**Kick-off: wooden coin-eating robot kit**

We need a small wooden robot coin bank, sold as a self-assembly kit. You offer it a coin from the front; it opens its mouth, swallows the coin, shuts, and waits for the next. Our customer is a wholesaler who supplies school craft classes and museum shops. They re-tender every year and like a new look each season, so a change of shape must not cost us new tooling, and bought items should be common patterns that several suppliers make.

**Targets**

- Volume: 20,000 kits a year.
- Cost: 7 euros ex works, packed, without cells.
- Coins: ordinary metal coins, 18 to 25 mm across, up to 6 g, one at a time. They arrive dry but not clean.
- Time: no more than 3 s from laying the coin to being ready again.
- Supply: 3 V from ordinary shop-bought cells, drawing no more than 1.5 W even when jammed.
- Space: it stands on a bookshelf. At rest and at work, including anything that moves or hangs out, it stays within 120 mm wide, 170 mm deep and 180 mm high.
- Mass: no more than 220 g with cells, because classes post finished models home.
- Stability: pressing down with 1.5 N at the front edge of the place where the coin is laid must not tip it.
- Assembly: a child of eight or older builds it with one small cross-head screwdriver. No bottle of glue, no soldering. A worn motor must also be replaceable without soldering.
- Handling: children will lift and push the moving parts by hand. A 10 N push must not break it or strip its drive.

It is used indoors, on a desk or shelf. How it senses, moves and is made is open, as are the suppliers.

**Design reasoning**

**What one coin asks for**

The robot has to notice a coin, carry it to the mouth, open, let it slide in and come back to the same rest position, all within 3 s. The hard cases are the 18 mm coin, which can fall short, and the dirty coin, which slides badly. At a friction of 0.65 a coin moves only on slopes above 33°, so I want about 45° at the mouth.

**One motor or several**

A light sensor, a small board and two servos would do it, but a board and a second drive are hard to fit into 7 euros. Instead the coin is the switch. It bridges two steel plates, 2 mm apart, on a tray, and one gear motor does all the moving. A cam presses the tail of the left arm down, the tray rises, and two links tip the head back. A microswitch in parallel with the plates keeps the motor running until the cam is home.

A crank and rod could replace the cam, but would tie the arms to the gears. A 10 N hand at the tray, 53.5 mm from the axle, makes 0.53 N m; the motor stalls at 0.085 N m. The cam only pushes, so a hand lifts the tray without turning the gearbox.

**Getting the coin over the gap**

The arms hang 4.5° below level. The cam's 18.1 mm crest on the tail's 4.8 mm radius lifts them 50°, so the tray slopes 45°. It then ends 5.4 mm ahead of the chest and about 10 mm above its top edge. The links turn the head 48°, which raises the face's lower edge about 45 mm clear of the chest. A fence with a 15 mm radius recess centres the coin over the gap.

**Gear ratio**

At 3 V the 1:120 motor turns at 40 rpm: 1.5 s a turn. The arms stay above 40° of lift for about 65° of cam, or 0.27 s. A faster 1:48 unit leaves 0.11 s, and would stall at about 0.085 × 48/120 = 0.034 N m, too close to the load worked out below. A 1:220 unit takes 2.75 s unloaded, which leaves little for tired cells.

About the arm axle, arms and tray (15 g at 34 mm), coin (6 g at 57 mm) and head (33 g at 29 mm, through links near 1:1) add up to 0.018 N m. The arms turn at most about 1.3 times as fast as the cam, so the cam needs 0.023 N m plus friction. That is just above the motor's rated 0.021 N m, briefly, and under a third of stall.

**Stopping at home**

The switch opens at 349° and the tail slips off the cam at 351°. The switch stays open for 43° of cam. I estimate a coast of 10 to 25°, on an assumed rotor inertia. The switch's screws run in slots, so it can be set 1.2 mm up or down from outside.

**Fitting the motor into the body**

The motor is about 70 mm long and the body 65.5 mm deep, so with its shaft pointing sideways it cannot lie level. It stands against a rear plate, gearbox up, its can hanging through the floor. The floor's window leaves 0.9 mm beside the motor's strap, so no coin reaches the terminals. A moulded bracket clamps the gearbox, and a groove in its leg takes the motor's peg and sets the cam's height. The bracket's bevelled front sheds coins.

**Cells**

Two C cells of about 65 g would bring the robot to 250 g. Two AA cells weigh 46 g. Their common holder carries its own knife switch, which saves a separate main switch, and at 57 mm it fits across the back.

**Panels without tooling**

The robot has 23 plywood pieces in 20 shapes. Moulded panels would need new tools for each season's look. Routing leaves round inside corners and cannot cut the 0.2 mm reliefs that I need. Laser cutting from 3 mm sheet gives square corners and fine cuts, and a new look is a new file.

Tabs are 0.08 mm longer than their slots, and narrow relief cuts let the joints spring. They hold the panels until 2 mm screws bite into 1.4 mm slits in the panel edges. No glue is needed beyond self-adhesive eyes and pads.

**Shafts and small parts**

The axle, head rod and link pins are 2 mm cold-heading steel, nickel-plated, in 2.25 mm holes where they turn. Knurls grip the moulded pieces. Cranks are PP and the two kinds of sleeve HDPE, which both stretch over the steel where they are pressed on; bracket and coupling are ABS, for stiffness. These five small moulds don't set the robot's outline, so they outlast a change of panels. The contact plates are stamped, one shape for both sides.

**When a hand pushes the tray up**

The arms stop against two plywood discs at 54°, 4° beyond the cam's lift. The tail meets them 12.1 mm from the axle, so 10 N at the tray's front edge, 71 mm out, becomes 59 N at the disc and levers the axle upward. The axle therefore goes in endwise, through closed holes with 3.5 mm of wood above them.

**Wires**

Holder, switch and leads come as one soldered harness. Two white leads run from ring terminals on the tray through the arms, the left one in a free loop that follows the lift. Insulated push-on plugs connect the motor under the floor.

**Building and servicing it**

Head, motor plate and left side are built first. Motor plate, chest and head go into the right side and the left side closes them in. Floor, motor plugs and foot follow from below, then battery plate and holder. Stop discs, cam, axle, arms, tray and links go on outside. Last, with the cam's crest on the lever, the switch is slid up until it clicks and 0.3 mm further. A new motor means taking the robot apart until the left side comes off, pressed-on crank and sleeves included, but its wires only need unplugging.

**Check against the brief**

- Coins of 18 to 25 mm, 6 g: they fit the 30 mm recess, but an 18 mm coin tips when it reaches 9 × cos 45° = 6.4 mm beyond the tray, 1 mm past the chest's front. If it falls short, the tray must end nearer the chest. The sliding of dirty coins, whether they close the circuit through their dirt, and their fall past the arm axle, to be tested.
- Time: 1.5 s unloaded; with 0.023 N m all the way round, 1.5/(1 − 0.023/0.085) = 2.1 s of the 3 s. Met at 3 V before friction, to be timed with tired cells.
- Supply: 3 V met; 1.5 W not met. At 3 V, 0.5 A stalled makes 1.5 W, with no margin, and fresh cells of about 1.6 V make 3.2²/6 = 1.7 W. The circuit needs 3.2²/1.5 − 6 = 0.83 Ω more, fuse included; to be measured with fresh cells.
- Space: met in depth (170 mm) and height (180 mm); the width (120 mm) hangs on the free wire loop, which must be shortened if it bows out past 72 mm from the middle. About 108 mm wide over foot and wire loop, 151 mm deep over the resting tray and the knife switch's blade as it swings out, 153 mm high with the head open.
- Mass: met by estimate, 166 g; dense sheet could bring it to about 190 g of the 220 g, which leaves 30 g for clutch, fuse and cut-out.
- Stability: met by estimate with the cells in; without their weight at the back it tips too early. With the centre of mass 50 mm behind the front pads and the tray's edge 43 mm ahead of them, 0.166 × 9.81 × 50/43 = 1.9 N against 1.5 N. Without cells, (0.166 × 50 − 0.046 × 80) × 9.81/43 = 1.1 N; the buyer must say whether the need holds then.
- Assembly: tools, glue and soldering met, with one screwdriver for 29 screws. Whether a child of eight can press the cranks on is to be tested.
- Motor change without soldering: met by the two push-on plugs; the cut-out must plug in too.
- 10 N hand push: not met. Pressing the tray's front edge, 71 mm from the axle, down while the cam is lifting it drives the gears backward with 0.71 × 1.3 = 0.92 N m, eleven times stall. A slipping clutch between motor shaft and cam must let go above stall torque and below what the gears bear. On the cam's crest the push runs through the cam's axis, so no clutch slips and 0.71/0.012 = 59 N would bend the motor's shaft. The coupling therefore has a round journal that runs in the left side's hole. The cam lies 19.6 mm out from the gearbox and the journal 14.6 mm, so the journal takes 59 × 19.6/14.6 = 79 N. Its play of 0.3 mm all round is more than the 0.25 mm that the motor's peg can shift in its groove, so with the motor upright it should not drag in normal running. The bracket's side play also lets the motor lean by about 1.1°, which moves the journal up to 0.27 mm more; whether it then drags is to be tested. Lifting the tray leaves the gears alone, but loads the cranks and the one screw that holds the stop discs; that is to be tested.
- New look without tooling: met for every wooden piece.
- Common bought parts: met by pattern for motor, switch and holder.
- Volume: not shown; the laser hours for 460,000 pieces a year have to be worked out.
- Cost: not costed. The coin as switch, the single motor, the holder's own switch and the untooled panels serve it.

One weak spot I can't accept in a child's kit: there is no fuse, so a jammed motor draws 0.5 A and heats up until someone opens the knife switch, and a chafed lead could short the cells. A self-resetting fuse in the red lead, at the holder, must trip on a short; the voltage it costs the motor has to be tested. Tripped, it can reach about 100 °C, so it needs a place out of a child's reach. In a jam the motor's 3/0.5 = 6 Ω leaves the fuse at most 3²/(4 × 6) = 0.38 W, too little to trip it surely, so a thermal cut-out on the motor's can must open before the can is too hot to touch. The strap covers the middle of the can's flats, so the cut-out's seat and its opening temperature have to be worked out.

Still open: with fresh cells and little drag the coast could use nearly all of the 43°; with weak cells and much drag it might end before the tail slips off, with the mouth open. If the measured coast leaves too little room at either end, the cam's crest and hook must be reshaped. All bearings are dry and open. There is no coin door: you lift the head and tip the robot over, if the buyer agrees.

**Next**

The model below has no clutch, fuse or cut-out yet, and steps 1 and 2 hold up its release.

1. Ask the motor's makers what the gears bear, fit the clutch, and press the tray down in mid-lift and at the top.
2. Fit the fuse and the cut-out, then jam the motor and short the leads.
3. Price the kit with all three.

design.py (build123d, millimetres) builds the pieces and their assembly, and ends with product, the parts list, where each made piece names the folder of its shop programs. Its other words: bodies: what moves as one, the first standing still; joins: how the copies of a body hold; joints: a tree, each at 0 in the pose drawn; holds_by: the pair that keeps a setting, or hand, or load; flexible: thin and springy; stops: copies that meet at the end of a range; loops: pins that close a linkage; followers: pushed along until they touch; cables: drawn only; order: each copy with the way it comes from, and how far; show: about six seconds of the product at work; yearly: how many are made in a year; spec: the ratings, loads, sizes and flows of such a product; turn: leaves its place by turning; drives: what moves each axis; tools: tool points with their payload. Part 1 of 2:

FILE: design.py
"""Coin-eating robot: a plywood kit whose one gear motor lifts a tray and opens a mouth.

The face looks toward -y and its front lies on y = 0; the cam is on the robot's left, +x.
Pairs of numbers on side panels are (y, z).
"""
import math

from build123d import *


# Plywood and its joints
T = 3
TAB = 8.4  # usual slot length
GRIP = 0.08  # a sprung tab is so much longer than its slot
TAB_LEAD = 0.4  # lead-in at a tab's tip
FINGER = 2.2  # sprung flank of a tab, and the depth of its root
RELIEF = 0.2  # cut that frees the flank
SLIT_W, SLIT_L = 1.4, 4.4  # edge slit that a screw bites into
CLEAR_D, PILOT_D, HEAD_ROOM = 2.2, 1.5, 4.6  # holes for a screw's shank, thread and head
SHAFT_D, RUN_D, TIGHT_D = 2, 2.25, 1.9  # steel shafts, their running holes and their press bores

# Mouldings
DRAFT, LEAD_IN, ROOT_R = 0.6, 0.3, 0.5

# Heights
PAD_D, PAD_T = 10, 2
LEG_H, BODY_H, HEAD_H = 24.5, 47, 39
FOOT_Z = PAD_T + T
FLOOR_Z = FOOT_Z + LEG_H
MOUTH_Z = FLOOR_Z + BODY_H
TOP_Z = MOUTH_Z + HEAD_H

# Body and head
WIDTH = 58
SIDE_X = WIDTH / 2 - T  # inner face of the sides
SLOT_X = SIDE_X + T / 2
CHEEK, CHEEK_RISE, CHEEK_R = 2.7, 5.5, 3  # the sides stand ahead of face and chest, with cut corners
DECK_W, DECK_D, DECK_Y, DECK_R = 64, 68, 31, 1.5  # top and floor
LIP_W, LIP_H, LIP_R, LIP_GAP = 27.4, 4.8, 1.9, 0.3
HEAD_REAR, BODY_REAR = 64.7, 65.5
TOP_TAB, TOP_TAB_PITCH, FACE_TOP_PITCH = 10, 38, 28
FACE_SCREW_Z, FACE_TAB_PITCH = 96.2, 18
BACK_SCREW_Z, BACK_TAB_PITCH, BACK_TAB = 99.5, 14.6, 8
CHEST_SCREW_Z, CHEST_TAB_PITCH, CHEST_FLOOR_PITCH = 53, 26, 31
FLOOR_SCREW_Y = 22
EAR_R, EAR_HOLE, EAR_GAP = 5.5, 4.6, 0.7
PEG_PLAY = 0.3  # the head's back is eased beside the ears
BACK_SKIRT = 2.3  # the head's back reaches so far below its hinge, and swings 0.9 clear of the gearbox
EYE_D, EYE_H, EYE_PITCH, EYE_Z, EYE_CARD, PUPIL_D = 18, 4.5, 26, 100, 0.6, 10
NOSE_Z, NOSE_W, NOSE_UP, NOSE_DOWN = 82, 8.6, 5.8, 3
WIRE_SLOT, WIRE_SLOT_AT = (9, 3), (53, 33.5)  # behind the microswitch's terminals

# Legs and foot
LEG_FRONT, LEG_REAR, LEG_PLAY = 30, 53.5, 0.2
LEG_TAB, LEG_TAB_Y, FOOT_SCREW_Y = 9, 45.8, 37.7
TOE, TOE_R = (26, 4.2), 21.2
HEEL, HEEL_R = (19.8, 52), 18.3
INSTEP_R, CROTCH_R = 110, 5
FOOT_SLOT_W, FOOT_SLOT_Y, FOOT_SLOT_R = 8.4, (12.8, 41), 3.5
HEEL_GAP_Y = 49  # the heels part here
PADS = [(27, -7), (20, 63)]

# Axes
MOTOR_PLATE_Y = BODY_REAR - 2 * T  # its front face
GEARBOX_W, GEARBOX_T = 22.5, 18.8  # TT gear motor
CAM_AXIS = (MOTOR_PLATE_Y - GEARBOX_W / 2, 66)
ARM_AXIS = (21, 57.5)
ROD_AXIS = (43.2, 91)
HEAD_AXIS = (60.5, 78.5)
ARM_TILT = 4.5  # the arms hang so far below level
CAM_TURN = 14  # the finger stands so far past straight down

TONGUE_W, TONGUE_ROOM, TONGUE_ROOT, AXLE_BRIDGE = 2, 2.2, 3.4, 3.5

# Arms; pairs are (toward the tail, up) from the axle
ARM_X, ARM_W, ARM_L = 31.5, 13, 65
LOBE, LOBE_R = (-19.8, 8.5), 5.4
TAIL, TAIL_R = (12.1, 2.5), 4.8
HUMP, HUMP_R = [(-11, ARM_W / 2), (-6, 9.2), (4, 9.2), (9.5, 3.5)], 4  # the hook passes it with 0.7 to spare
HOOK_ANGLE, HOOK_L, HOOK_LIP, HUB_PLAY = -53, 5, 2.5, 0.2  # slot for the crank's hub in the left arm
FORK_R, FORK_L = 7.5, 5  # the right arm ends in a fork
TRAY_U, TRAY_TAB, WIRE_HOLE = -53.5, 9, 2.2

# Tray; pairs are (x, toward the chest) from the middle of its tabs
TRAY_W, TRAY_REAR, TRAY_CORNER, TRAY_FRONT, TRAY_BAR, TRAY_CUT = 42, 14, -15.3, -17.6, 12.6, 5.5
PLATE, PLATE_T, PLATE_R, PLATE_GAP = 20, 0.4, 2, 2
PLATE_HOLE, PLATE_PITCH, PLATE_HOLES = 2.1, 5, 4
PLATE_AT = ((PLATE + PLATE_GAP) / 2, TRAY_REAR - PLATE / 2)
FENCE_SCREW = (PLATE_AT[0] + 1.5 * PLATE_PITCH, PLATE_AT[1] - 1.5 * PLATE_PITCH)  # through a plate's corner hole
COLLAR_AT, COLLAR_H, COLLAR_PLAY = (-PLATE_PITCH / 2, PLATE_PITCH / 2), 0.7, 0.1  # one hole of each plate is drawn down into the tray, so that the plate can't turn
FENCE_END, RECESS_Y, RECESS_R = 0.2, 2.7, 15
RING_D, RING_T, RING_TURN = 4.6, 0.3, 8  # ring terminal under the fence
BARREL_D, BARREL_FROM, BARREL_TO = 1.6, 3.2, 6.2

# Links, shafts and sleeves
LINK_X, LINK_W, KNEE, KNEE_R = 34.7, 11, (18.5, 84.5), 12
ROD_L, AXLE_L, PIN_L, END_CHAMFER = 90, 79, 13, 0.3
PIN_HEAD_D, PIN_HEAD_T, PIN_HEAD_R = 4, 1, 0.4
KNURL_L = 7  # straight knurls lie under the cranks and under every orange sleeve
SLEEVE_D, SLEEVE_L, END_PLAY = 5, 2.75, 1
SLEEVE_X = ARM_X + T + T + END_PLAY  # the outer sleeves
GREEN_D, GREEN_L = 6, 2
GREEN_SEAT_D, GREEN_SEAT = 4.1, 0.7  # the screw's head sinks so far in
CRANK_R, CRANK_T, CRANK_BOSS_D, CRANK_WEB = 10, 5.2, 6.4, 3.4
CRANK_HUB_D, CRANK_HUB_L = 5, 4.5

# Cam and its stop
CAM_X, CAM_R, CAM_HUB_R, CAM_FINGER = 31, 18.1, 7.1, 5
HOOK_TIP, HOOK_TIP_R, HOOK_IN_R = 45.5, 16.3, 12.5  # its angle behind the finger, and its radii
CREST, FINGER_R = (13, 29), 17
CAM_PITCH, CAM_HOLE = 6.8, 13
STOP_AT, STOP_D = (26.4, 41.3), 9.6

# Gear motor, TT pattern with one shaft; lengths run from the shaft, away from the can
MOTOR_X = 3.5  # middle of the gearbox
MOTOR_SHAFT_D, MOTOR_SHAFT_FLAT, MOTOR_SHAFT_L = 5.4, 3.7, 9
GEARBOX_ENDS, NECK_END, CAP_END, MOTOR_END = (-26.3, 11.3), -37.5, -50.5, -52.4
NECK_FLAT, CAN_D, CAN_FLAT, STRAP_W, STRAP_T, STRAP_HOOK = 17, 20.2, 15.1, 8, 0.6, -32
MOTOR_LUG, MOTOR_HOLES, MOTOR_TABS = 14.3, (-20.5, 17.5), (-48.5, 12)
MOTOR_PEG, PEG_D, PEG_H = -11, 4, 2  # its locating peg
SPADE_W, SPADE_T, SPADE_L = 2, 0.4, 2.2  # its two tabs
PLUG_W, PLUG_T, PLUG_L, PLUG_GRIP = 3.6, 2.6, 7.5, 0.04  # insulated push-on plugs cover them

# The motor's plate, bracket and coupling
MOTOR_TAB, MOTOR_TAB_Z = 11.5, 61
MOTOR_PLATE_H, MOTOR_FLOOR_TAB_X, MOTOR_SCREW_Z = 45.5, -10.5, 50
WINDOW = (20, 23.5)  # the can hangs through the floor, and no coin passes beside it to the solder tabs
BRACKET_Z, BRACKET_WALL, BRACKET_TOP = 46, 1.9, 2.4  # the middle of its screws
BRACKET_EDGES, BRACKET_LEAN = (-7.5, 13.8), 3  # below and above the screws
BRACKET_PLAY, CLAMP_GAP = 0.35, 0.4  # beside the gearbox, and under the feet, so that the screws draw it tight
BRACKET_FEET, BRACKET_HOLES, BOSS_D, BOSS_H = 29, (24, 5), 4.4, 8.5
BRACKET_BROW, BROW_SLOPE, BROW_LAND = 3, 70, 1  # its front ends well below the arm axle, in a bevel that sheds coins
GROOVE_W, GROOVE_DEPTH, GROOVE_L, GROOVE_WALL = 4.5, 2.5, 13.4, 1.9  # for the motor's peg
ENTRY_W, ENTRY_L, ENTRY_TAPER = 6.2, 5, 11  # the groove's lead-in, which also clears the point of a holder screw
BRACKET_GRID, GRID_ROWS = 5, [(4, -3.5), (3, -0.5)]  # staggered holes in its front
BOSS_PILOT, BOSS_DEPTH, POST_PILOT, POST_DEPTH = 1.7, 7.3, 1.6, 4.7
SOCKET_D, SOCKET_L, SOCKET_DEPTH, POST_D = 8.2, 9, 7.5, 4.8
JOURNAL_D, JOURNAL_L, JOURNAL_BORE, JOURNAL_WEB = 12.4, 6, 8.4, 2  # runs in the left side's hole, and keeps a push on the cam from bending the motor's shaft
SOCKET_PLAY = 0.15  # at the mouth
RIB_D, RIB_BITE, RIB_FROM = 0.8, 0.1, 2  # a rib on each flat is crushed by the shaft
COUPLING_X = MOTOR_X + GEARBOX_T / 2 + MOTOR_SHAFT_L - SOCKET_DEPTH

# Microswitch, KW11 pattern with a plain lever
SWITCH_AT = (47, 39.5)
SWITCH_L, SWITCH_H, SWITCH_T, SWITCH_BELOW, SWITCH_PITCH, SWITCH_HOLE = 19.8, 10.2, 6.4, 2.9, 9.5, 2.35
LEVER_HINGE, LEVER_L, LEVER_W, LEVER_T = (-8.6, 7.6), 16, 3.6, 0.3
LEVER_FREE, LEVER_DOWN, PLUNGER_X, PLUNGER_D = 12.5, 2, -2.5, 2  # the lever's slopes at both ends of its travel; it trips at 5
TERMINALS, TERMINAL_L, TERMINAL_W, TERMINAL_T, TERMINAL_EYE = (-8, 0.8, 8), 4.6, 2.4, 0.5, 1.5  # COM, NO, NC
SHRINK_D, SHRINK_BORE, SHRINK_L = 3.2, 2.6, 5  # sleeves over the soldered leads
SWITCH_SET, CLAMP_SIZE = 1.2, (17, 7)  # its screws pass through slots into a strip inside, so it can be set so far up or down

# Holder for two AA cells (IEC LR6) with a knife switch, and its plate
HOLDER_Z, HOLDER_L, HOLDER_W, HOLDER_H = 54, 57, 31.5, 12.5
HOLDER_WALL, HOLDER_FLOOR, HOLDER_HOLE_PITCH, HOLDER_RIM, HOLDER_CLIP = 1.3, 1.2, 7.4, 8, 18
HOLDER_SCREWS = (-2 * HOLDER_HOLE_PITCH, 2 * HOLDER_HOLE_PITCH)  # either side of the gearbox
CELL_D, CELL_L, CELL_PITCH, CELL_UP = 14.3, 50.3, 15, 7.8
EYELET_D, EYELET_STEM, EYELET_T = 6, 2.6, 0.4
SPRING_WIRE, SPRING_PRESS = 0.6, 0.4
BLADE_L, BLADE_W, BLADE_T = 27, 4.6, 0.4
BAR_Z, BAR_H, BAR_LUG = 40.5, 11, 11

# Screws and wire. Where a screw bites into one sheet, its point comes through, so that full thread holds
SCREW_D, SCREW_PITCH, WASHER_SCREW_L, PAN_SCREW_L = 2, 0.9, 7, 10
FENCE_SCREW_L, SWITCH_SCREW_L = 8, 14
WIRE_D = 1.2


def polar(radius, angle, about=(0, 0)):
    return about[0] + radius * math.cos(math.radians(angle)), about[1] + radius * math.sin(math.radians(angle))


def bearing(start, end):
    return math.degrees(math.atan2(end[1] - start[1], end[0] - start[0]))


def corner(a, b, opposite):
    """The angle between sides a and b of a triangle."""
    return math.degrees(math.acos((a * a + b * b - opposite * opposite) / (2 * a * b)))


def on_arm(point, lift=0):
    """Where a point of the arm lies, as (y, z)."""
    return polar(math.hypot(*point), bearing((0, 0), point) + ARM_TILT - lift, ARM_AXIS)


def rod_at(lift):
    """The four-bar linkage: where the head rod lies when the arms have risen by lift."""
    pin = on_arm(LOBE, lift)
    return polar(HEAD_CRANK, bearing(HEAD_AXIS, pin) - corner(HEAD_CRANK, math.dist(HEAD_AXIS, pin), LINK_L), HEAD_AXIS)


# The linkage, worked out
PIN_AXIS = on_arm(LOBE)
LINK_L = math.dist(PIN_AXIS, ROD_AXIS)
HEAD_CRANK = math.dist(HEAD_AXIS, ROD_AXIS)
ARM_LIFT = bearing(ARM_AXIS, on_arm(TAIL)) - bearing(ARM_AXIS, STOP_AT) - corner(math.hypot(*TAIL), math.dist(ARM_AXIS, STOP_AT), TAIL_R + STOP_D / 2)
HEAD_LIFT = bearing(HEAD_AXIS, ROD_AXIS) - bearing(HEAD_AXIS, rod_at(ARM_LIFT))
LEVER_AXIS = (SWITCH_AT[0] + LEVER_HINGE[0], SWITCH_AT[1] + LEVER_HINGE[1])
LEVER_SLOPE = bearing(LEVER_AXIS, CAM_AXIS) - math.degrees(math.asin((CAM_R + LEVER_T / 2) / math.dist(LEVER_AXIS, CAM_AXIS)))

UP, DOWN, LEFT, RIGHT = 0, 180, 90, -90  # the way out of a panel's edge, in its sketch
FROM_BASE = (Align.CENTER, Align.MIN)
ON_BASE = (Align.CENTER, Align.CENTER, Align.MIN)


def pair(middle, pitch):
    return middle - pitch / 2, middle + pitch / 2


def round_corners(sketch, radius, *places):
    fillet([sketch.vertices().sort_by_distance((*place, 0))[0] for place in places], radius)


def tab_blank(length):
    half = length / 2
    Polygon((-half, 0), (half, 0), (half, T - TAB_LEAD), (half - TAB_LEAD, T), (TAB_LEAD - half, T), (-half, T - TAB_LEAD), align=None)


def sprung_tab(at, way, length=TAB):
    """A tab on a panel's edge; two L-shaped cuts let its flanks spring in the slot."""
    with Locations(Location(at, way)):
        tab_blank(length + GRIP)
        for side in (-1, 1):
            with Locations((side * (length / 2 - FINGER), -FINGER)):
                Rectangle(RELIEF, T + FINGER, align=FROM_BASE, mode=Mode.SUBTRACT)
            with Locations((side * (length - FINGER) / 2, -FINGER)):
                Rectangle(FINGER + RELIEF, RELIEF, mode=Mode.SUBTRACT)


def screw_slit(at, way):
    with Locations(Location(at, way)):
        Rectangle(SLIT_W, 2 * SLIT_L, mode=Mode.SUBTRACT)


def slots(size, *places):
    with Locations(*places):
        Rectangle(*size, mode=Mode.SUBTRACT)


def holes(diameter, *places):
    with Locations(*places):
        Circle(diameter / 2, mode=Mode.SUBTRACT)


# Head


def make_head_side():
    hinge = (HEAD_AXIS[0], HEAD_AXIS[1] - MOUTH_Z)
    room = EAR_R + EAR_GAP
    with BuildPart() as side:
        with BuildSketch() as outline:
            Polygon((0, 0), (HEAD_REAR, 0), (HEAD_REAR, HEAD_H), (0, HEAD_H), (-CHEEK, HEAD_H - CHEEK_RISE), (-CHEEK, CHEEK_RISE), align=None)
            with Locations((hinge[0] + room, hinge[1] - room)):
                RectangleRounded(4 * room, 4 * room, room, mode=Mode.SUBTRACT)  # room for the body's ear
            round_corners(outline, 1, (HEAD_REAR, hinge[1] + room), (hinge[0] - room, 0))
            round_corners(outline, CHEEK_R, (-CHEEK, HEAD_H - CHEEK_RISE), (-CHEEK, CHEEK_RISE))
            for y in pair(DECK_Y, TOP_TAB_PITCH):
                sprung_tab((y, HEAD_H), UP, TOP_TAB)
            screw_slit((DECK_Y, HEAD_H), UP)
            slots((T, TAB), *[(T / 2, z - MOUTH_Z) for z in pair(FACE_SCREW_Z, FACE_TAB_PITCH)])
            slots((T, BACK_TAB), *[(hinge[0], z - MOUTH_Z) for z in pair(BACK_SCREW_Z, BACK_TAB_PITCH)])
            holes(CLEAR_D, (T / 2, FACE_SCREW_Z - MOUTH_Z), (hinge[0], BACK_SCREW_Z - MOUTH_Z))
            holes(RUN_D, (ROD_AXIS[0], ROD_AXIS[1] - MOUTH_Z))
        extrude(amount=T)
    return side.part


def make_face_panel():
    half, edge = LIP_W / 2 - LIP_GAP / 2, LIP_GAP / 2
    with BuildPart() as face:
        with BuildSketch() as outline:
            with Locations((0, edge)):
                Rectangle(2 * SIDE_X, HEAD_H - edge, align=FROM_BASE)
                Rectangle(2 * half, 2 * LIP_H)
            round_corners(outline, LIP_R, *[(side * half, z) for side in (-1, 1) for z in (edge, edge - LIP_H)])
            for x in pair(0, FACE_TOP_PITCH):
                sprung_tab((x, HEAD_H), UP)
            for x, way in ((-SIDE_X, LEFT), (SIDE_X, RIGHT)):
                for z in pair(FACE_SCREW_Z, FACE_TAB_PITCH):
                    sprung_tab((x, z - MOUTH_Z), way)
                screw_slit((x, FACE_SCREW_Z - MOUTH_Z), way)
            holes(PILOT_D, (0, NOSE_Z - MOUTH_Z))
        extrude(amount=T)
    return face.part


def make_head_back():
    """Its origin lies on the hinge: two square pegs that turn in the body's ears."""
    height = TOP_Z - HEAD_AXIS[1]
    with BuildPart() as back:
        with BuildSketch():
            with Locations((0, -BACK_SKIRT)):
                Rectangle(2 * SIDE_X, height + BACK_SKIRT, align=FROM_BASE)
            slots((2 * PEG_PLAY, 2 * (EAR_R + EAR_GAP)), (-SIDE_X, 0), (SIDE_X, 0))
            RectangleRounded(WIDTH, T, TAB_LEAD)
            for x in pair(0, FACE_TOP_PITCH):
                sprung_tab((x, height), UP)
            for x, way in ((-SIDE_X, LEFT), (SIDE_X, RIGHT)):
                for z in pair(BACK_SCREW_Z, BACK_TAB_PITCH):
                    sprung_tab((x, z - HEAD_AXIS[1]), way, BACK_TAB)
                screw_slit((x, BACK_SCREW_Z - HEAD_AXIS[1]), way)
        extrude(amount=T)
    return back.part


def make_top():
    with BuildPart() as top:
        with BuildSketch():
            with Locations((0, DECK_Y)):
                RectangleRounded(DECK_W, DECK_D, DECK_R)
            slots((TAB, T), *[(x, y) for x in pair(0, FACE_TOP_PITCH) for y in (T / 2, HEAD_AXIS[0])])
            slots((T, TOP_TAB), *[(x, y) for x in (-SLOT_X, SLOT_X) for y in pair(DECK_Y, TOP_TAB_PITCH)])
            holes(CLEAR_D, (-SLOT_X, DECK_Y), (SLOT_X, DECK_Y))
        extrude(amount=T)
    return top.part


def make_nose():
    tip, left, right = (0, NOSE_UP), (-NOSE_W / 2, -NOSE_DOWN), (NOSE_W / 2, -NOSE_DOWN)
    with BuildPart() as nose:
        with BuildSketch() as outline:
            with BuildLine():
                SagittaArc(left, tip, 0.8)
                SagittaArc(tip, right, 0.8)
                SagittaArc(right, left, 0.3)
            make_face()
            round_corners(outline, 1, tip, left, right)
            holes(CLEAR_D, (0, 0))
        extrude(amount=T)
    return nose.part


# Body


def body_side_outline(outline):
    """What both sides share: panel, leg, ear, axle seat and slots. The origin is the floor's level at y = 0."""
    ear = (HEAD_AXIS[0], HEAD_AXIS[1] - FLOOR_Z)
    axle_y, axle_z = ARM_AXIS[0], ARM_AXIS[1] - FLOOR_Z
    Polygon((0, 0), (LEG_FRONT, 0), (LEG_FRONT, -LEG_H), (LEG_REAR, -LEG_H), (LEG_REAR, 0), (BODY_REAR, 0), (BODY_REAR, ear[1]), (ear[0] - EAR_R, ear[1]),
            (ear[0] - EAR_R, BODY_H), (0, BODY_H), (-CHEEK, BODY_H - CHEEK_RISE), (-CHEEK, CHEEK_RISE), align=None)
    with Locations(ear):
        Circle(EAR_R)
    round_corners(outline, CHEEK_R, (-CHEEK, BODY_H - CHEEK_RISE), (-CHEEK, CHEEK_RISE))
    holes(EAR_HOLE, ear)
    sprung_tab((LEG_TAB_Y, -LEG_H), DOWN, LEG_TAB)
    screw_slit((FOOT_SCREW_Y, -LEG_H), DOWN)
    screw_slit((FLOOR_SCREW_Y, 0), DOWN)

    # axle seat, and the two slits over it
    bridge = axle_z + RUN_D / 2 + AXLE_BRIDGE
    holes(RUN_D, (axle_y, axle_z))
    for y, width, top in ((axle_y, RUN_D, BODY_H), (axle_y + (RUN_D + TONGUE_ROOM) / 2 + TONGUE_W, TONGUE_ROOM, BODY_H - TONGUE_ROOT)):
        slots((width, top - bridge), (y, (top + bridge) / 2))

    # sprung notch for the battery plate
    slots((2 * T, TAB), (BODY_REAR, BAR_Z - FLOOR_Z))
    for side in (-1, 1):
        z = BAR_Z - FLOOR_Z + side * (TAB / 2 + FINGER)
        slots((2 * (T + FINGER), RELIEF), (BODY_REAR, z))
        slots((RELIEF, FINGER + RELIEF), (BODY_REAR - T - FINGER, z - side * FINGER / 2))

    slots((T, TAB), *[(T / 2, z - FLOOR_Z) for z in pair(CHEST_SCREW_Z, CHEST_TAB_PITCH)])
    slots((T, MOTOR_TAB), (MOTOR_PLATE_Y + T / 2, MOTOR_TAB_Z - FLOOR_Z))
    holes(CLEAR_D, (T / 2, CHEST_SCREW_Z - FLOOR_Z))
    with Locations((WIRE_SLOT_AT[0], WIRE_SLOT_AT[1] - FLOOR_Z)):
        SlotOverall(*WIRE_SLOT, mode=Mode.SUBTRACT)


def make_left_side():
    with BuildPart() as side:
        with BuildSketch() as outline:
            body_side_outline(outline)
            holes(CAM_HOLE, (CAM_AXIS[0], CAM_AXIS[1] - FLOOR_Z))
            holes(PILOT_D, (STOP_AT[0], STOP_AT[1] - FLOOR_Z))
            with Locations(*[(y, SWITCH_AT[1] - FLOOR_Z) for y in pair(SWITCH_AT[0], SWITCH_PITCH)]):
                SlotCenterToCenter(2 * SWITCH_SET, CLEAR_D, rotation=90, mode=Mode.SUBTRACT)
        extrude(amount=T)
    return side.part


def make_right_side():
    with BuildPart() as side:
        with BuildSketch() as outline:
            body_side_outline(outline)
            holes(CLEAR_D, (MOTOR_PLATE_Y + T / 2, MOTOR_SCREW_Z - FLOOR_Z))
        extrude(amount=T)
    return side.part


def make_switch_clamp():
    """The nut of both switch screws: it and the switch pinch the left side between them."""
    with BuildPart() as clamp:
        with BuildSketch():
            SlotOverall(*CLAMP_SIZE)
            holes(PILOT_D, *[(y, 0) for y in pair(0, SWITCH_PITCH)])
        extrude(amount=T)
    return clamp.part


def make_chest():
    half, edge = LIP_W / 2 + LIP_GAP / 2, BODY_H - LIP_GAP / 2
    with BuildPart() as chest:
        with BuildSketch() as outline:
            Rectangle(2 * SIDE_X, edge, align=FROM_BASE)
            slots((2 * half, 2 * LIP_H), (0, edge))
            round_corners(outline, LIP_R, *[(side * half, z) for side in (-1, 1) for z in (edge, edge - LIP_H)])
            for x in pair(0, CHEST_FLOOR_PITCH):
                sprung_tab((x, 0), DOWN)
            for x, way in ((-SIDE_X, LEFT), (SIDE_X, RIGHT)):
                for z in pair(CHEST_SCREW_Z, CHEST_TAB_PITCH):
                    sprung_tab((x, z - FLOOR_Z), way)
                screw_slit((x, CHEST_SCREW_Z - FLOOR_Z), way)
        extrude(amount=T)
    return chest.part


BRACKET_SCREWS = [(x, z) for x in pair(MOTOR_X, BRACKET_HOLES[0]) for z in pair(BRACKET_Z, BRACKET_HOLES[1])]


def make_motor_plate():
    with BuildPart() as plate:
        with BuildSketch():
            Rectangle(2 * SIDE_X, MOTOR_PLATE_H, align=FROM_BASE)
            sprung_tab((MOTOR_FLOOR_TAB_X, 0), DOWN, MOTOR_TAB)
            for x, way in ((-SIDE_X, LEFT), (SIDE_X, RIGHT)):
                sprung_tab((x, MOTOR_TAB_Z - FLOOR_Z), way, MOTOR_TAB)
            screw_slit((-SIDE_X, MOTOR_SCREW_Z - FLOOR_Z), LEFT)
            holes(CLEAR_D, *[(x, z - FLOOR_Z) for x, z in BRACKET_SCREWS])
            holes(PILOT_D, *[(x, HOLDER_Z - FLOOR_Z) for x in HOLDER_SCREWS])
        extrude(amount=T)
    return plate.part


def make_battery_plate():
    """Stands the holder off the bracket's screw heads, and backs both cells. The holder's screws pass through it into the motor plate."""
    screw_z, lug_z = HOLDER_Z - BAR_Z, HOLDER_Z + CELL_PITCH / 2 - BAR_LUG / 4 - BAR_Z
    with BuildPart() as plate:
        with BuildSketch() as outline:
            Rectangle(2 * SIDE_X, BAR_H)
            for x, way in ((-SIDE_X, LEFT), (SIDE_X, RIGHT)):
                with Locations(Location((x, 0), way)):
                    tab_blank(TAB + GRIP)
            with Locations(*[(x, lug_z / 2) for x in HOLDER_SCREWS]):
                SlotCenterToCenter(lug_z, BAR_LUG, rotation=90)
            with Locations(*[(x, BRACKET_Z - BAR_Z) for x in pair(MOTOR_X, BRACKET_HOLES[0])]):
                SlotCenterToCenter(BRACKET_HOLES[1], HEAD_ROOM, rotation=90, mode=Mode.SUBTRACT)
            round_corners(outline, 1, (HOLDER_SCREWS[0] + BAR_LUG / 2, BRACKET_Z - BAR_Z + BRACKET_HOLES[1]))
            holes(CLEAR_D, *[(x, screw_z) for x in HOLDER_SCREWS])
        extrude(amount=T)
    return plate.part


def make_floor():
    with BuildPart() as floor:
        with BuildSketch() as outline:
            with Locations((0, DECK_Y)):
                RectangleRounded(DECK_W, DECK_D, DECK_R)
            slots(WINDOW, (MOTOR_X, MOTOR_PLATE_Y - WINDOW[1] / 2))
            round_corners(outline, 1, *[(x, MOTOR_PLATE_Y - WINDOW[1]) for x in pair(MOTOR_X, WINDOW[0])])
            slots((MOTOR_TAB, T), (MOTOR_FLOOR_TAB_X, MOTOR_PLATE_Y + T / 2))
            slots((TAB, T), *[(x, T / 2) for x in pair(0, CHEST_FLOOR_PITCH)])
            slots((T + LEG_PLAY, LEG_REAR - LEG_FRONT + LEG_PLAY), *[(x, (LEG_FRONT + LEG_REAR) / 2) for x in (-SLOT_X, SLOT_X)])
            holes(CLEAR_D, (-SLOT_X, FLOOR_SCREW_Y), (SLOT_X, FLOOR_SCREW_Y))
        extrude(amount=T)
    return floor.part


def make_foot():
    crotch = (0, TOE[1] - math.sqrt((TOE_R + CROTCH_R) ** 2 - TOE[0] ** 2))
    instep = polar(TOE_R + INSTEP_R, bearing(TOE, HEEL) - corner(TOE_R + INSTEP_R, math.dist(TOE, HEEL), HEEL_R + INSTEP_R), TOE)
    toe_in, toe_out = polar(TOE_R, bearing(TOE, crotch), TOE), polar(TOE_R, bearing(TOE, instep), TOE)
    heel_out, heel_in = polar(HEEL_R, bearing(HEEL, instep), HEEL), polar(HEEL_R, 180, HEEL)
    with BuildPart() as foot:
        with BuildSketch():
            with BuildLine():
                ThreePointArc(polar(CROTCH_R, 180 - bearing(crotch, TOE), crotch), polar(CROTCH_R, 90, crotch), toe_in)
                for side in (-1, 1):
                    flip = lambda *points: [(side * x, y) for x, y in points]
                    ThreePointArc(*flip(toe_in, polar(TOE_R, -90, TOE), toe_out))
                    RadiusArc(*flip(toe_out, heel_out), side * INSTEP_R)
                    ThreePointArc(*flip(heel_out, polar(HEEL_R, 90, HEEL), heel_in))
                    Line(*flip(heel_in, (heel_in[0], HEEL_GAP_Y)))
                Line((-heel_in[0], HEEL_GAP_Y), (heel_in[0], HEEL_GAP_Y))
            make_face()
            with Locations((0, sum(FOOT_SLOT_Y) / 2)):
                RectangleRounded(FOOT_SLOT_W, FOOT_SLOT_Y[1] - FOOT_SLOT_Y[0], FOOT_SLOT_R, mode=Mode.SUBTRACT)
            slots((T, LEG_TAB), (-SLOT_X, LEG_TAB_Y), (SLOT_X, LEG_TAB_Y))
            holes(CLEAR_D, (-SLOT_X, FOOT_SCREW_Y), (SLOT_X, FOOT_SCREW_Y))
        extrude(amount=T, dir=(0, 0, 1))
    return foot.part


def make_pad():
    with BuildPart() as pad:
        Cylinder(PAD_D / 2, PAD_T, align=ON_BASE)
    return pad.part


# Arms, tray and links


def arm_outline():
    """What both arms share, ahead of the axle."""
    with Locations((ARM_W / 2 - ARM_L, 0)):
        Circle(ARM_W / 2)
        Rectangle(ARM_L - ARM_W / 2, ARM_W, align=(Align.MIN, Align.CENTER))
    with Locations((LOBE[0], LOBE[1] / 2)):
        Rectangle(2 * LOBE_R, LOBE[1])
    with Locations(LOBE):
        Circle(LOBE_R)


def arm_holes():
    slots((TRAY_TAB, T), (TRAY_U, 0))
    with Locations((TRAY_U, T / 2)):
        SlotCenterToCenter(WIRE_HOLE, WIRE_HOLE, rotation=90, mode=Mode.SUBTRACT)  # way for the plate's wire
    holes(TIGHT_D, LOBE)
    holes(PILOT_D, (-CRANK_R, 0))


def make_left_arm():
    under = TAIL[1] - TAIL_R
    hub = CRANK_HUB_D + HUB_PLAY
    with BuildPart() as arm:
        with BuildSketch() as outline:
            arm_outline()
            Polygon((HUMP[0][0], -ARM_W / 2), (HOOK_LIP, -ARM_W / 2), (HOOK_LIP, under), (TAIL[0], under), *HUMP[::-1], align=None)
            with Locations(TAIL):
                Circle(TAIL_R)
            round_corners(outline, HUMP_R, *HUMP[:3])
            round_corners(outline, 0.5, HUMP[3])
            SlotCenterPoint(polar(HOOK_L, HOOK_ANGLE), (0, 0), hub, mode=Mode.SUBTRACT)
            round_corners(outline, 1, (HOOK_LIP, -ARM_W / 2), (hub, under))
            arm_holes()
        extrude(amount=T)
    return arm.part


def make_right_arm():
    hub = CRANK_HUB_D + HUB_PLAY
    with BuildPart() as arm:
        with BuildSketch() as outline:
            arm_outline()
            Circle(FORK_R)
            slots((FORK_R, 2 * FORK_R), (FORK_L + FORK_R / 2, 0))
            SlotCenterPoint((FORK_L, 0), (0, 0), hub, mode=Mode.SUBTRACT)
            round_corners(outline, 0.8, (FORK_L, hub / 2), (FORK_L, -hub / 2))
            arm_holes()
        extrude(amount=T)
    return arm.part


def make_tray():
    half = TRAY_W / 2
    with BuildPart() as tray:
        with BuildSketch() as outline:
            with BuildLine():
                Polyline((half, TRAY_CORNER), (half, TRAY_REAR), (-half, TRAY_REAR), (-half, TRAY_CORNER))
                ThreePointArc((-half, TRAY_CORNER), (0, TRAY_FRONT), (half, TRAY_CORNER))
            make_face()
            round_corners(outline, PLATE_R, *[(x, y) for x in (-half, half) for y in (TRAY_CORNER, TRAY_REAR)])
            Rectangle(2 * ARM_X, TRAY_BAR)
            for side, way in ((-1, LEFT), (1, RIGHT)):
                with Locations(Location((side * ARM_X, 0), way)):
                    tab_blank(TRAY_TAB + GRIP)
                slots((2 * TRAY_CUT, RELIEF), *[(side * (ARM_X + T), y) for y in pair(0, TRAY_TAB - 2 * FINGER)])
                holes(PILOT_D, (side * FENCE_SCREW[0], FENCE_SCREW[1]))
                holes(PLATE_HOLE + PLATE_T + COLLAR_PLAY, (side * (PLATE_AT[0] + COLLAR_AT[0]), PLATE_AT[1] + COLLAR_AT[1]))
        extrude(amount=T, dir=(0, 0, 1))
    return tray.part


def make_fence():
    half = TRAY_W / 2
    with BuildPart() as fence:
        with BuildSketch() as outline:
            with BuildLine():
                Polyline((half, TRAY_CORNER), (half, FENCE_END), (-half, FENCE_END), (-half, TRAY_CORNER))
                ThreePointArc((-half, TRAY_CORNER), (0, TRAY_FRONT), (half, TRAY_CORNER))
            make_face()
            round_corners(outline, PLATE_R, (-half, TRAY_CORNER), (half, TRAY_CORNER))
            holes(2 * RECESS_R, (0, RECESS_Y))  # centres a coin of 18 to 25 over the gap
            holes(CLEAR_D, *[(side * FENCE_SCREW[0], FENCE_SCREW[1]) for side in (-1, 1)])
        extrude(amount=T, dir=(0, 0, 1))
    return fence.part


def make_contact_plate():
    """The collar lies on the diagonal through the screw's hole, so one plate serves both sides."""
    with BuildPart() as plate:
        with BuildSketch():
            RectangleRounded(PLATE, PLATE, PLATE_R)
            with GridLocations(PLATE_PITCH, PLATE_PITCH, PLATE_HOLES, PLATE_HOLES):
                Circle(PLATE_HOLE / 2, mode=Mode.SUBTRACT)
        extrude(amount=PLATE_T)
        with BuildSketch():
            with Locations(COLLAR_AT):
                Circle((PLATE_HOLE + PLATE_T) / 2)
            holes(PLATE_HOLE, COLLAR_AT)
        extrude(amount=-COLLAR_H)
    return plate.part


def make_link():
    """Its origin lies on the arm's pin."""
    knee, rod = [(y - PIN_AXIS[0], z - PIN_AXIS[1]) for y, z in (KNEE, ROD_AXIS)]
    lower, upper = bearing((0, 0), knee), bearing(knee, rod)
    inside = polar(LINK_W / 2 / math.cos(math.radians(lower - upper) / 2), (lower + upper) / 2 - 90, knee)
    with BuildPart() as link:
        with BuildSketch() as outline:
            for end in ((0, 0), rod):
                SlotCenterPoint(((end[0] + knee[0]) / 2, (end[1] + knee[1]) / 2), end, LINK_W)
            round_corners(outline, KNEE_R, inside)
            holes(RUN_D, (0, 0), rod)
        extrude(amount=T)
    return link.part


def make_cam():
    """The finger points to -y. Its straight flank lifts the arms; the crest holds them there, and later holds the switch down."""
    half = CAM_FINGER / 2
    lead, throat = (half, -math.sqrt(FINGER_R**2 - half**2)), (-half, -math.sqrt(HOOK_IN_R**2 - half**2))
    tip, tip_in = polar(HOOK_TIP_R, -90 - HOOK_TIP), polar(HOOK_IN_R, -90 - HOOK_TIP)
    neck = -math.sqrt(CAM_HUB_R**2 - half**2)
    with BuildPart() as cam:
        with BuildSketch() as outline:
            with BuildLine():
                Polyline(throat, (-half, 0), (half, 0), lead)
                crest = RadiusArc(*[polar(CAM_R, -90 - angle) for angle in CREST], CAM_R)
                TangentArc(crest @ 0, lead, tangent=-(crest % 0))
                TangentArc(crest @ 1, tip, tangent=crest % 1)
                Line(tip, tip_in)
                RadiusArc(tip_in, throat, -HOOK_IN_R)
            make_face()
            Circle(CAM_HUB_R)
            round_corners(outline, 1.5, lead, (half, neck))
            round_corners(outline, 0.8, tip, tip_in, throat, (-half, neck))
            holes(CLEAR_D, *[(x, 0) for x in pair(0, CAM_PITCH)])
        extrude(amount=T, dir=(0, 0, 1))
    return cam.part


def make_stop_disc():
    with BuildPart() as disc:
        with BuildSketch():
            Circle(STOP_D / 2)
            holes(CLEAR_D, (0, 0))
        extrude(amount=T)
    return disc.part


# Steel shafts


def make_head_rod():
    with BuildPart() as rod:
        Cylinder(SHAFT_D / 2, ROD_L)
        chamfer(rod.edges().filter_by(GeomType.CIRCLE), END_CHAMFER)
    return rod.part


def make_arm_axle():
    """Its knurled ends tie the two cranks together."""
    with BuildPart() as axle:
        Cylinder(SHAFT_D / 2, AXLE_L)
        chamfer(axle.edges().filter_by(GeomType.CIRCLE), END_CHAMFER)
    return axle.part


def make_link_pin():
    with BuildPart() as pin:
        Cylinder(PIN_HEAD_D / 2, PIN_HEAD_T, align=(Align.CENTER, Align.CENTER, Align.MAX))
        fillet(pin.edges().sort_by(Axis.Z)[0], PIN_HEAD_R)
        Cylinder(SHAFT_D / 2, PIN_L, align=ON_BASE)
        chamfer(pin.edges().sort_by(Axis.Z)[-1], END_CHAMFER)
    return pin.part


# Mouldings


def make_orange_sleeve():
    with BuildPart() as sleeve:
        Cylinder(SLEEVE_D / 2, SLEEVE_L, align=ON_BASE)
        Hole(TIGHT_D / 2)
        chamfer(sleeve.edges().filter_by(GeomType.CIRCLE).group_by(SortBy.RADIUS)[0], LEAD_IN)
    return sleeve.part


def make_green_sleeve():
    with BuildPart() as sleeve:
        Cylinder(GREEN_D / 2, GREEN_L, align=ON_BASE)
        with Locations((0, 0, GREEN_L)):
            CounterBoreHole(CLEAR_D / 2, GREEN_SEAT_D / 2, GREEN_SEAT)
    return sleeve.part


def make_crank():
    """z = 0 lies on the arm; the hub reaches inward through the arm's slot."""
    with BuildPart() as crank:
        with BuildSketch():
            Circle(CRANK_HUB_D / 2)
        extrude(amount=-CRANK_HUB_L, taper=DRAFT)
        for x, diameter in ((0, CRANK_HUB_D), (-CRANK_R, CRANK_BOSS_D)):
            with BuildSketch():
                with Locations((x, 0)):
                    Circle(diameter / 2)
            extrude(amount=CRANK_T, taper=DRAFT)
        with BuildSketch():
            Rectangle(CRANK_R, CRANK_WEB, align=(Align.MAX, Align.CENTER))
        extrude(amount=CRANK_T, taper=DRAFT)
        Hole(TIGHT_D / 2)
        with Locations((-CRANK_R, 0)):
            Hole(CLEAR_D / 2)
        chamfer(crank.faces().sort_by(Axis.Z)[0].edges(), LEAD_IN)
    return crank.part


def make_coupling():
    """A socket for the TT motor's shaft (5.4, flats 3.7), with a hollow journal for the left side and two posts for the cam."""
    length = CAM_X - COUPLING_X
    with BuildPart() as coupling:
        with BuildSketch(Plane.XY.offset(SOCKET_L)):
            Circle(SOCKET_D / 2)
        extrude(amount=-SOCKET_L, taper=DRAFT)
        with BuildSketch(Plane.XY.offset(SOCKET_L)):
            Circle(JOURNAL_D / 2)
        extrude(amount=JOURNAL_L, taper=DRAFT)
        with BuildSketch(Plane.XY.offset(SOCKET_L + JOURNAL_L)):
            Circle(JOURNAL_BORE / 2)
        extrude(amount=JOURNAL_WEB - JOURNAL_L, taper=DRAFT, mode=Mode.SUBTRACT)
        with BuildSketch(Plane.XY.offset(SOCKET_L)):
            with GridLocations(CAM_PITCH, 0, 2, 1):
                Circle(POST_D / 2)
        extrude(amount=length - SOCKET_L, taper=DRAFT)
        with BuildSketch():
            Circle((MOTOR_SHAFT_D + SOCKET_PLAY) / 2)
            Rectangle(MOTOR_SHAFT_FLAT + SOCKET_PLAY, 2 * MOTOR_SHAFT_D, mode=Mode.INTERSECT)
        extrude(amount=SOCKET_DEPTH, taper=DRAFT, mode=Mode.SUBTRACT)
        fillet(coupling.faces(Select.LAST).filter_by(Plane.XY).sort_by(Axis.Z)[-1].edges(), ROOT_R)
        chamfer(coupling.faces().sort_by(Axis.Z)[0].inner_wires()[0].edges(), LEAD_IN)
        ribs = pair(0, MOTOR_SHAFT_FLAT - 2 * RIB_BITE + RIB_D)
        with Locations(*[(x, 0, RIB_FROM) for x in ribs]):
            Cylinder(RIB_D / 2, SOCKET_DEPTH - RIB_FROM + ROOT_R, align=ON_BASE)
            Cone(RIB_D / 4, RIB_D / 2, RIB_FROM / 2, align=(Align.CENTER, Align.CENTER, Align.MAX))
        with Locations(*[(x, 0, length) for x in pair(0, CAM_PITCH)]):
            Hole(POST_PILOT / 2, POST_DEPTH)
    return coupling.part


BRACKET_ROOM = GEARBOX_T + 2 * BRACKET_PLAY
BRACKET_H = GEARBOX_W - CLAMP_GAP
GROOVE_Y = CAM_AXIS[1] + MOTOR_PEG - BRACKET_Z
GROOVE_SPAN = GEARBOX_T + 2 * GROOVE_DEPTH
GROOVE_CUTS = [(GROOVE_W, GROOVE_L, DRAFT), (ENTRY_W, ENTRY_L, ENTRY_TAPER)]


def groove_section(width):
    """Across both legs, at the bracket's feet."""
    wider = width - GROOVE_W
    return RectangleRounded(GROOVE_SPAN + wider, width, ROOT_R + wider / 2 + 0.2)


def bracket_profile():
    """The bracket from the side, as (up the motor, away from the plate): its legs rise to the peg, and fall from there to the bevelled front."""
    (low, high), lean = BRACKET_EDGES, math.tan(math.radians(BRACKET_LEAN))
    front, shoulder = BRACKET_H + BRACKET_TOP, GROOVE_L + GROOVE_WALL
    bevel = (BRACKET_TOP - BROW_LAND) * math.tan(math.radians(BROW_SLOPE))
    return [(low, 0), (high, 0), (high - lean * shoulder, shoulder), (BRACKET_BROW + BROW_LAND, BRACKET_H), (BRACKET_BROW, BRACKET_H + BROW_LAND), (BRACKET_BROW - bevel, front), (low + lean * front, front)]


def make_motor_bracket():
    """A U that clamps the gearbox to the motor plate. The motor's peg, on either of its faces, slides into a groove in a leg, which sets the cam's height."""
    across = 4 * BRACKET_EDGES[1]
    with BuildPart() as bracket:
        with BuildSketch():
            Rectangle(BRACKET_ROOM + 2 * BRACKET_WALL, across)
        extrude(amount=BRACKET_H + BRACKET_TOP, taper=DRAFT)
        fillet(bracket.edges().filter_by(Axis.Y).group_by(Axis.Z)[-1], ROOT_R + BRACKET_WALL / 2)
        with BuildSketch():
            Rectangle(BRACKET_FEET, across)
        extrude(amount=BRACKET_WALL, taper=DRAFT)
        fillet(bracket.edges().filter_by(Axis.Y).group_by(Axis.Z)[1].sort_by(Axis.X)[1:3], ROOT_R)
        with BuildSketch():
            with Locations((0, GROOVE_Y - GROOVE_W / 2 - GROOVE_WALL)):
                Rectangle(GROOVE_SPAN + 2 * GROOVE_WALL, BRACKET_EDGES[1], align=FROM_BASE)
        extrude(amount=GROOVE_L + GROOVE_WALL, taper=DRAFT)
        with BuildSketch():
            with Locations(*[(x, BOSS_D / 2) for x in pair(0, BRACKET_HOLES[0])]):
                SlotCenterToCenter(BRACKET_HOLES[1] + BOSS_D, BOSS_D, rotation=90)  # one boss for both screws, tied to the groove's wall
        extrude(amount=BOSS_H, taper=DRAFT)
        with BuildSketch():
            Rectangle(BRACKET_ROOM, 2 * across)
        extrude(amount=BRACKET_H, taper=DRAFT, mode=Mode.SUBTRACT)
        fillet(bracket.edges().filter_by(Axis.Y).group_by(Axis.Z)[-3], ROOT_R)
        with BuildSketch(Plane.YZ):
            Polygon(*bracket_profile(), align=None)
        extrude(amount=BRACKET_FEET, both=True, mode=Mode.INTERSECT)
        for width, length, taper in GROOVE_CUTS:
            with BuildSketch():
                with Locations((0, GROOVE_Y)):
                    groove_section(width)
            extrude(amount=length, taper=taper, mode=Mode.SUBTRACT)
        with BuildSketch(Plane.XY.offset(BRACKET_H)):
            for count, y in GRID_ROWS:
                with Locations((0, y)), GridLocations(BRACKET_GRID, 0, count, 1):
                    Circle(SHAFT_D / 2)
        extrude(amount=BRACKET_TOP, mode=Mode.SUBTRACT)
        with BuildSketch():
            with GridLocations(*BRACKET_HOLES, 2, 2):
                Circle(BOSS_PILOT / 2)
        extrude(amount=BOSS_DEPTH, taper=DRAFT, mode=Mode.SUBTRACT)
    return bracket.part


# Bought: TT gear motor. The shaft is the z axis, z = 0 is the middle of the gearbox, the can lies toward -x.


def flatted(diameter, flat):
    Circle(diameter / 2)
    Rectangle(diameter, flat, mode=Mode.INTERSECT)


def make_motor_gearbox():
    with BuildPart() as box:
        with Locations((sum(GEARBOX_ENDS) / 2, 0)):
            Box(GEARBOX_ENDS[1] - GEARBOX_ENDS[0], GEARBOX_W, GEARBOX_T)
        fillet(box.edges().filter_by(Axis.Z).group_by(Axis.X)[-1], 5)
        fillet(box.faces().filter_by(Axis.Z).edges(), ROOT_R)
        with BuildSketch(Plane.YZ.offset(GEARBOX_ENDS[0])):
            flatted(GEARBOX_W - 0.2, NECK_FLAT)
        extrude(amount=NECK_END - GEARBOX_ENDS[0])
        with Locations((STRAP_HOOK, 0)):
            Box(2, 4, NECK_FLAT + 2 * STRAP_T)  # hooks for the strap
        with Locations((MOTOR_LUG - 0.5, 0)):
            Box(5.4, 5.4, 3)
        with Locations((MOTOR_PEG, 0, GEARBOX_T / 2)):
            Cylinder(PEG_D / 2, PEG_H, align=ON_BASE)
        with Locations((MOTOR_LUG, 0), *[(MOTOR_HOLES[0], y) for y in pair(0, MOTOR_HOLES[1])]):
            Hole(1.5)
        with Locations(*[(MOTOR_HOLES[0] - 3.4, y, GEARBOX_T / 2) for y in pair(0, 12.5)]):
            Hole(1.8, 1)  # sunk screws of the two shells
        with Locations((0, 0, GEARBOX_T / 2)):
            Hole(MOTOR_SHAFT_D / 2 + 0.05, GEARBOX_T - 2)
    return box.part


def make_motor_can():
    with BuildPart() as can:
        with BuildSketch(Plane.YZ.offset(NECK_END)):
            flatted(CAN_D, CAN_FLAT)
        extrude(amount=CAP_END - NECK_END)
        fillet(can.faces().sort_by(Axis.X)[0].edges(), 1)
        with BuildSketch(Plane.YZ.offset(CAP_END)):
            Circle(5)  # rear bearing
        extrude(amount=MOTOR_END - CAP_END)
        with Locations(*[(MOTOR_TABS[0], y, CAN_FLAT / 2) for y in pair(0, MOTOR_TABS[1])]):
            Box(SPADE_T, SPADE_W, 2 * SPADE_L)
    return can.part

def make_motor_strap():
    with BuildPart() as strap:
        with BuildSketch(Plane.XZ):
            with Locations((MOTOR_END - STRAP_T, 0)):
                RectangleRounded(30, NECK_FLAT + 2 * STRAP_T, 2 + STRAP_T, align=(Align.MIN, Align.CENTER))
            with Locations((MOTOR_END, 0)):
                RectangleRounded(40, NECK_FLAT, 2, align=(Align.MIN, Align.CENTER), mode=Mode.SUBTRACT)
            with Locations((STRAP_HOOK + 3, 0)):
                Rectangle(20, 30, align=(Align.MIN, Align.CENTER), mode=Mode.SUBTRACT)
        extrude(amount=STRAP_W / 2, both=True)
        with Locations((STRAP_HOOK, 0)):
            Box(2, 4.2, 30, mode=Mode.SUBTRACT)
    return strap.part


def make_motor_shaft():
    with BuildPart() as shaft:
        with Locations((0, 0, 2 - GEARBOX_T / 2)):
            Cylinder(MOTOR_SHAFT_D / 2, GEARBOX_T - 1, align=ON_BASE)
        with BuildSketch(Plane.XY.offset(GEARBOX_T / 2)):
            Circle(MOTOR_SHAFT_D / 2)
            Rectangle(MOTOR_SHAFT_FLAT, MOTOR_SHAFT_D, mode=Mode.INTERSECT)
        extrude(amount=MOTOR_SHAFT_L)
        chamfer(shaft.faces().sort_by(Axis.Z)[-1].edges(), ROOT_R)
        with Locations((0, 0, GEARBOX_T / 2 + MOTOR_SHAFT_L)):
            Hole(0.95, 7)
    return shaft.part


def make_motor_plug():
    """Its mouth lies on z = 0, against the can."""
    with BuildPart() as plug:
        with BuildSketch():
            RectangleRounded(PLUG_T, PLUG_W, 0.8)
        extrude(amount=PLUG_L)
        chamfer(plug.faces().sort_by(Axis.Z)[-1].edges(), LEAD_IN)
        Box(SPADE_T - PLUG_GRIP, SPADE_W, SPADE_L + 1, align=ON_BASE, mode=Mode.SUBTRACT)
    return plug.part


# Bought: microswitch. The origin lies between its holes, the lever toward +y.


def make_switch_case():
    top = SWITCH_H - SWITCH_BELOW
    with BuildPart() as case:
        with Locations((0, top - SWITCH_H / 2)):
            Box(SWITCH_L, SWITCH_H, SWITCH_T, align=ON_BASE)
        chamfer(case.edges().filter_by(Axis.Z), 0.4)
        with GridLocations(SWITCH_PITCH, 0, 2, 1):
            Hole(SWITCH_HOLE / 2)
        with Locations(*[(x, top - SWITCH_H / 2, SWITCH_T) for x in pair(0, SWITCH_L)]):
            Box(1.2, 1, 3, mode=Mode.SUBTRACT)  # notches for the cover's catches
        with Locations((PLUNGER_X, top - 1.4, SWITCH_T / 2)):
            Box(PLUNGER_D + 0.9, 2.8, PLUNGER_D + 0.1, mode=Mode.SUBTRACT)  # the plunger's guide
        with Locations((*LEVER_HINGE, SWITCH_T / 2)):
            Cylinder(0.65, LEVER_W + 0.2, mode=Mode.SUBTRACT)  # groove for the lever's hinge
        with BuildSketch(Plane.XY.offset(SWITCH_T - 1.2)):
            with Locations((0, top - SWITCH_H / 2)):
                Rectangle(SWITCH_L, SWITCH_H)
                Rectangle(SWITCH_L - 0.4, SWITCH_H - 0.4, mode=Mode.SUBTRACT)
        extrude(amount=0.15, mode=Mode.SUBTRACT)  # joint of case and cover
    return case.part


def make_switch_lever():
    """Its origin lies on its hinge."""
    with BuildPart() as lever:
        Cylinder(0.6, LEVER_W)
        Box(LEVER_L, LEVER_T, LEVER_W, align=(Align.MIN, Align.CENTER, Align.CENTER))
        with BuildSketch(Plane.XZ):
            with Locations((PLUNGER_X - LEVER_HINGE[0], 0)):
                Circle(PLUNGER_D / 2)  # the plunger, which follows the lever
        extrude(amount=2.4)
    return lever.part


def make_switch_terminal():
    with BuildPart() as terminal:
        Box(TERMINAL_T, TERMINAL_L, TERMINAL_W, align=(Align.CENTER, Align.MAX, Align.CENTER))
        with Locations(Location((0, TERMINAL_EYE - TERMINAL_L, 0), (0, 90, 0))):
            Hole(0.65)
    return terminal.part


def make_shrink_sleeve():
    with BuildPart() as sleeve:
        Cylinder(SHRINK_D / 2, SHRINK_L, align=ON_BASE)
        Hole(SHRINK_BORE / 2)
    return sleeve.part


# Bought: battery holder. Its base lies on z = 0, the cells along x, the knife switch at +x.

HOLDER_ROOM = HOLDER_L - 2 * HOLDER_WALL
SPRING_L = HOLDER_ROOM - 2 * EYELET_T - CELL_L
LEAD_WAY = (1 - HOLDER_ROOM / 2, HOLDER_FLOOR + 1)  # the red lead runs down inside the end wall


def make_holder_tray():
    with BuildPart() as tray:
        Box(HOLDER_L, HOLDER_W, HOLDER_H, align=ON_BASE)
        fillet(tray.edges().filter_by(Axis.X).group_by(Axis.Z)[-1], 3.5)
        fillet(tray.edges().filter_by(Axis.X).group_by(Axis.Z)[0], 1.5)
        with BuildSketch(Plane.YZ):
            with Locations(*[(y, CELL_UP) for y in pair(0, CELL_PITCH)]):
                Circle(CELL_D / 2)
            with Locations((0, HOLDER_FLOOR)):
                Rectangle(CELL_PITCH - 7, HOLDER_H, align=FROM_BASE)
            with Locations((0, CELL_UP)):
                Rectangle(CELL_PITCH + CELL_D - 1, HOLDER_H, align=FROM_BASE)
        extrude(amount=HOLDER_ROOM / 2, both=True, mode=Mode.SUBTRACT)
        with Locations(*[(x, 0, HOLDER_RIM) for x in pair(0, (HOLDER_ROOM + HOLDER_CLIP) / 2)]):
            Box((HOLDER_ROOM - HOLDER_CLIP) / 2, HOLDER_W, HOLDER_H, align=ON_BASE, mode=Mode.SUBTRACT)  # leaves a clip in the middle of each wall
        with Locations((HOLDER_L / 2, 0)):
            Box(2 * (EYELET_T + BLADE_T), HOLDER_W - 4, CELL_UP - BLADE_W / 2 - 3, align=ON_BASE)
        with Locations(*[(HOLDER_L / 2, y) for y in pair(0, HOLDER_W - 6)]):
            Box(2 * (EYELET_T + BLADE_T), 2, CELL_UP - BLADE_W / 2, align=ON_BASE)  # the blade's two stops
        with GridLocations(HOLDER_HOLE_PITCH, 0, 5, 1):
            Hole(CLEAR_D / 2)
        with BuildSketch(Plane.YZ):
            with Locations(*[(y, CELL_UP) for y in pair(0, CELL_PITCH)]):
                Circle(EYELET_STEM / 2)
        extrude(amount=HOLDER_L, both=True, mode=Mode.SUBTRACT)
        with Locations((LEAD_WAY[0], -4, LEAD_WAY[1])):
            Box(2, HOLDER_W, 2, mode=Mode.SUBTRACT)
    return tray.part


def make_holder_eyelet():
    """z = 0 is the end wall's inner face; the split end is rolled over outside."""
    with BuildPart() as eyelet:
        Cylinder(EYELET_D / 2, EYELET_T, align=(Align.CENTER, Align.CENTER, Align.MAX))
        Cylinder(EYELET_STEM / 2, HOLDER_WALL + EYELET_T, align=ON_BASE)
        with BuildSketch(Plane.XY.offset(HOLDER_WALL)):
            with PolarLocations(EYELET_D / 4 + 0.3, 6):
                RectangleRounded(EYELET_D / 2 - 0.4, 1.1, 0.4)
        extrude(amount=EYELET_T)
        with Locations((0, 0, HOLDER_WALL + EYELET_T)):
            Hole(0.7, HOLDER_WALL)
    return eyelet.part


def make_holder_pivot():
    with BuildPart() as rivet:
        Cylinder(EYELET_D / 2, EYELET_T, align=(Align.CENTER, Align.CENTER, Align.MAX))
        Cylinder(EYELET_STEM / 2, HOLDER_WALL + EYELET_T + BLADE_T, align=ON_BASE)
        with Locations((0, 0, HOLDER_WALL), (0, 0, HOLDER_WALL + EYELET_T + BLADE_T)):
            Cylinder(BLADE_W / 2, EYELET_T, align=ON_BASE)
    return rivet.part


def make_holder_spring():
    rise = SPRING_L + SPRING_PRESS - SPRING_WIRE
    coil = Helix(pitch=rise / 3, height=rise, radius=2.6, center=(0, 0, SPRING_WIRE / 2), cone_angle=-15)
    with BuildPart() as spring:
        with BuildSketch(Plane(coil @ 0, z_dir=coil % 0)):
            Circle(SPRING_WIRE / 2)
        sweep(path=coil, is_frenet=True)
    return spring.part


def make_holder_blade():
    with BuildPart() as blade:
        with BuildSketch():
            SlotCenterPoint((0, BLADE_L / 2 - BLADE_W / 4), (0, 0), BLADE_W)
            holes(EYELET_STEM + 0.06, (0, 0))
        extrude(amount=BLADE_T)
    return blade.part


def make_cell():
    with BuildPart() as cell:
        Cylinder(CELL_D / 2, CELL_L - 1.2, align=ON_BASE)
        chamfer(cell.edges().filter_by(GeomType.CIRCLE), 0.4)
        Cylinder(2.55, CELL_L, align=ON_BASE)
    return cell.part


# Bought: eyes, terminals and screws


def make_eye_back():
    with BuildPart() as back:
        Cylinder(EYE_D / 2, EYE_CARD, align=ON_BASE)
    return back.part


def make_eye_dome():
    rim, film, height = EYE_D / 2 - 0.8, 0.25, EYE_H - EYE_CARD
    with BuildPart() as dome:
        with BuildSketch(Plane.XZ):
            Ellipse(rim, height)
            Rectangle(EYE_D, 2 * film)
            Ellipse(rim - film, height - film, mode=Mode.SUBTRACT)
            Rectangle(EYE_D, EYE_D, align=Align.MIN, mode=Mode.INTERSECT)
        revolve(axis=Axis.Z)
    return dome.part


def make_eye_pupil():
    with BuildPart() as pupil:
        Cylinder(PUPIL_D / 2, 0.4, align=ON_BASE)
    return pupil.part


def make_ring_terminal():
    with BuildPart() as ring:
        with BuildSketch():
            Circle(RING_D / 2)
            Rectangle(BARREL_TO, BARREL_D, align=(Align.MIN, Align.CENTER))
            holes(CLEAR_D, (0, 0))
        extrude(amount=RING_T)
        with BuildSketch(Plane.YZ.offset(BARREL_FROM)):
            RectangleRounded(BARREL_D + 0.2, BARREL_D, 0.6, align=FROM_BASE)
        extrude(amount=BARREL_TO - BARREL_FROM)
    return ring.part


def tapping_screw(length, head_d, head_h, flange_d=0):
    with BuildPart() as screw:
        Cylinder(head_d / 2, head_h, align=ON_BASE)
        fillet(screw.edges().sort_by(Axis.Z)[-1], 0.7)
        if flange_d:
            Cylinder(flange_d / 2, 0.45, align=ON_BASE)
        with BuildSketch(Plane.XZ):
            Polygon((0, 0), (0, -length), (0.2, -length), (SCREW_D / 2, 1.6 - length), (SCREW_D / 2, 0), align=None)
        revolve(axis=Axis.Z)
        for plane in (Plane.XZ, Plane.YZ):
            with BuildSketch(plane):
                Polygon((-1.15, head_h), (-0.4, head_h - 1.1), (0.4, head_h - 1.1), (1.15, head_h), align=None)  # cross recess PH0
            extrude(amount=0.28, both=True, mode=Mode.SUBTRACT)
    return screw.part


def make_washer_screw(length=WASHER_SCREW_L):
    return tapping_screw(length, 3.6, 1.4, 4.8)


def make_pan_screw(length=PAN_SCREW_L):
    return tapping_screw(length, 3.8, 1.66)


# Places


def sideways(x, at=(0, 0), turn=0):
    """A piece whose sketch is (y, z) and whose thickness runs from x toward +x."""
    return Plane.YZ.offset(x).location * Location(at, turn)
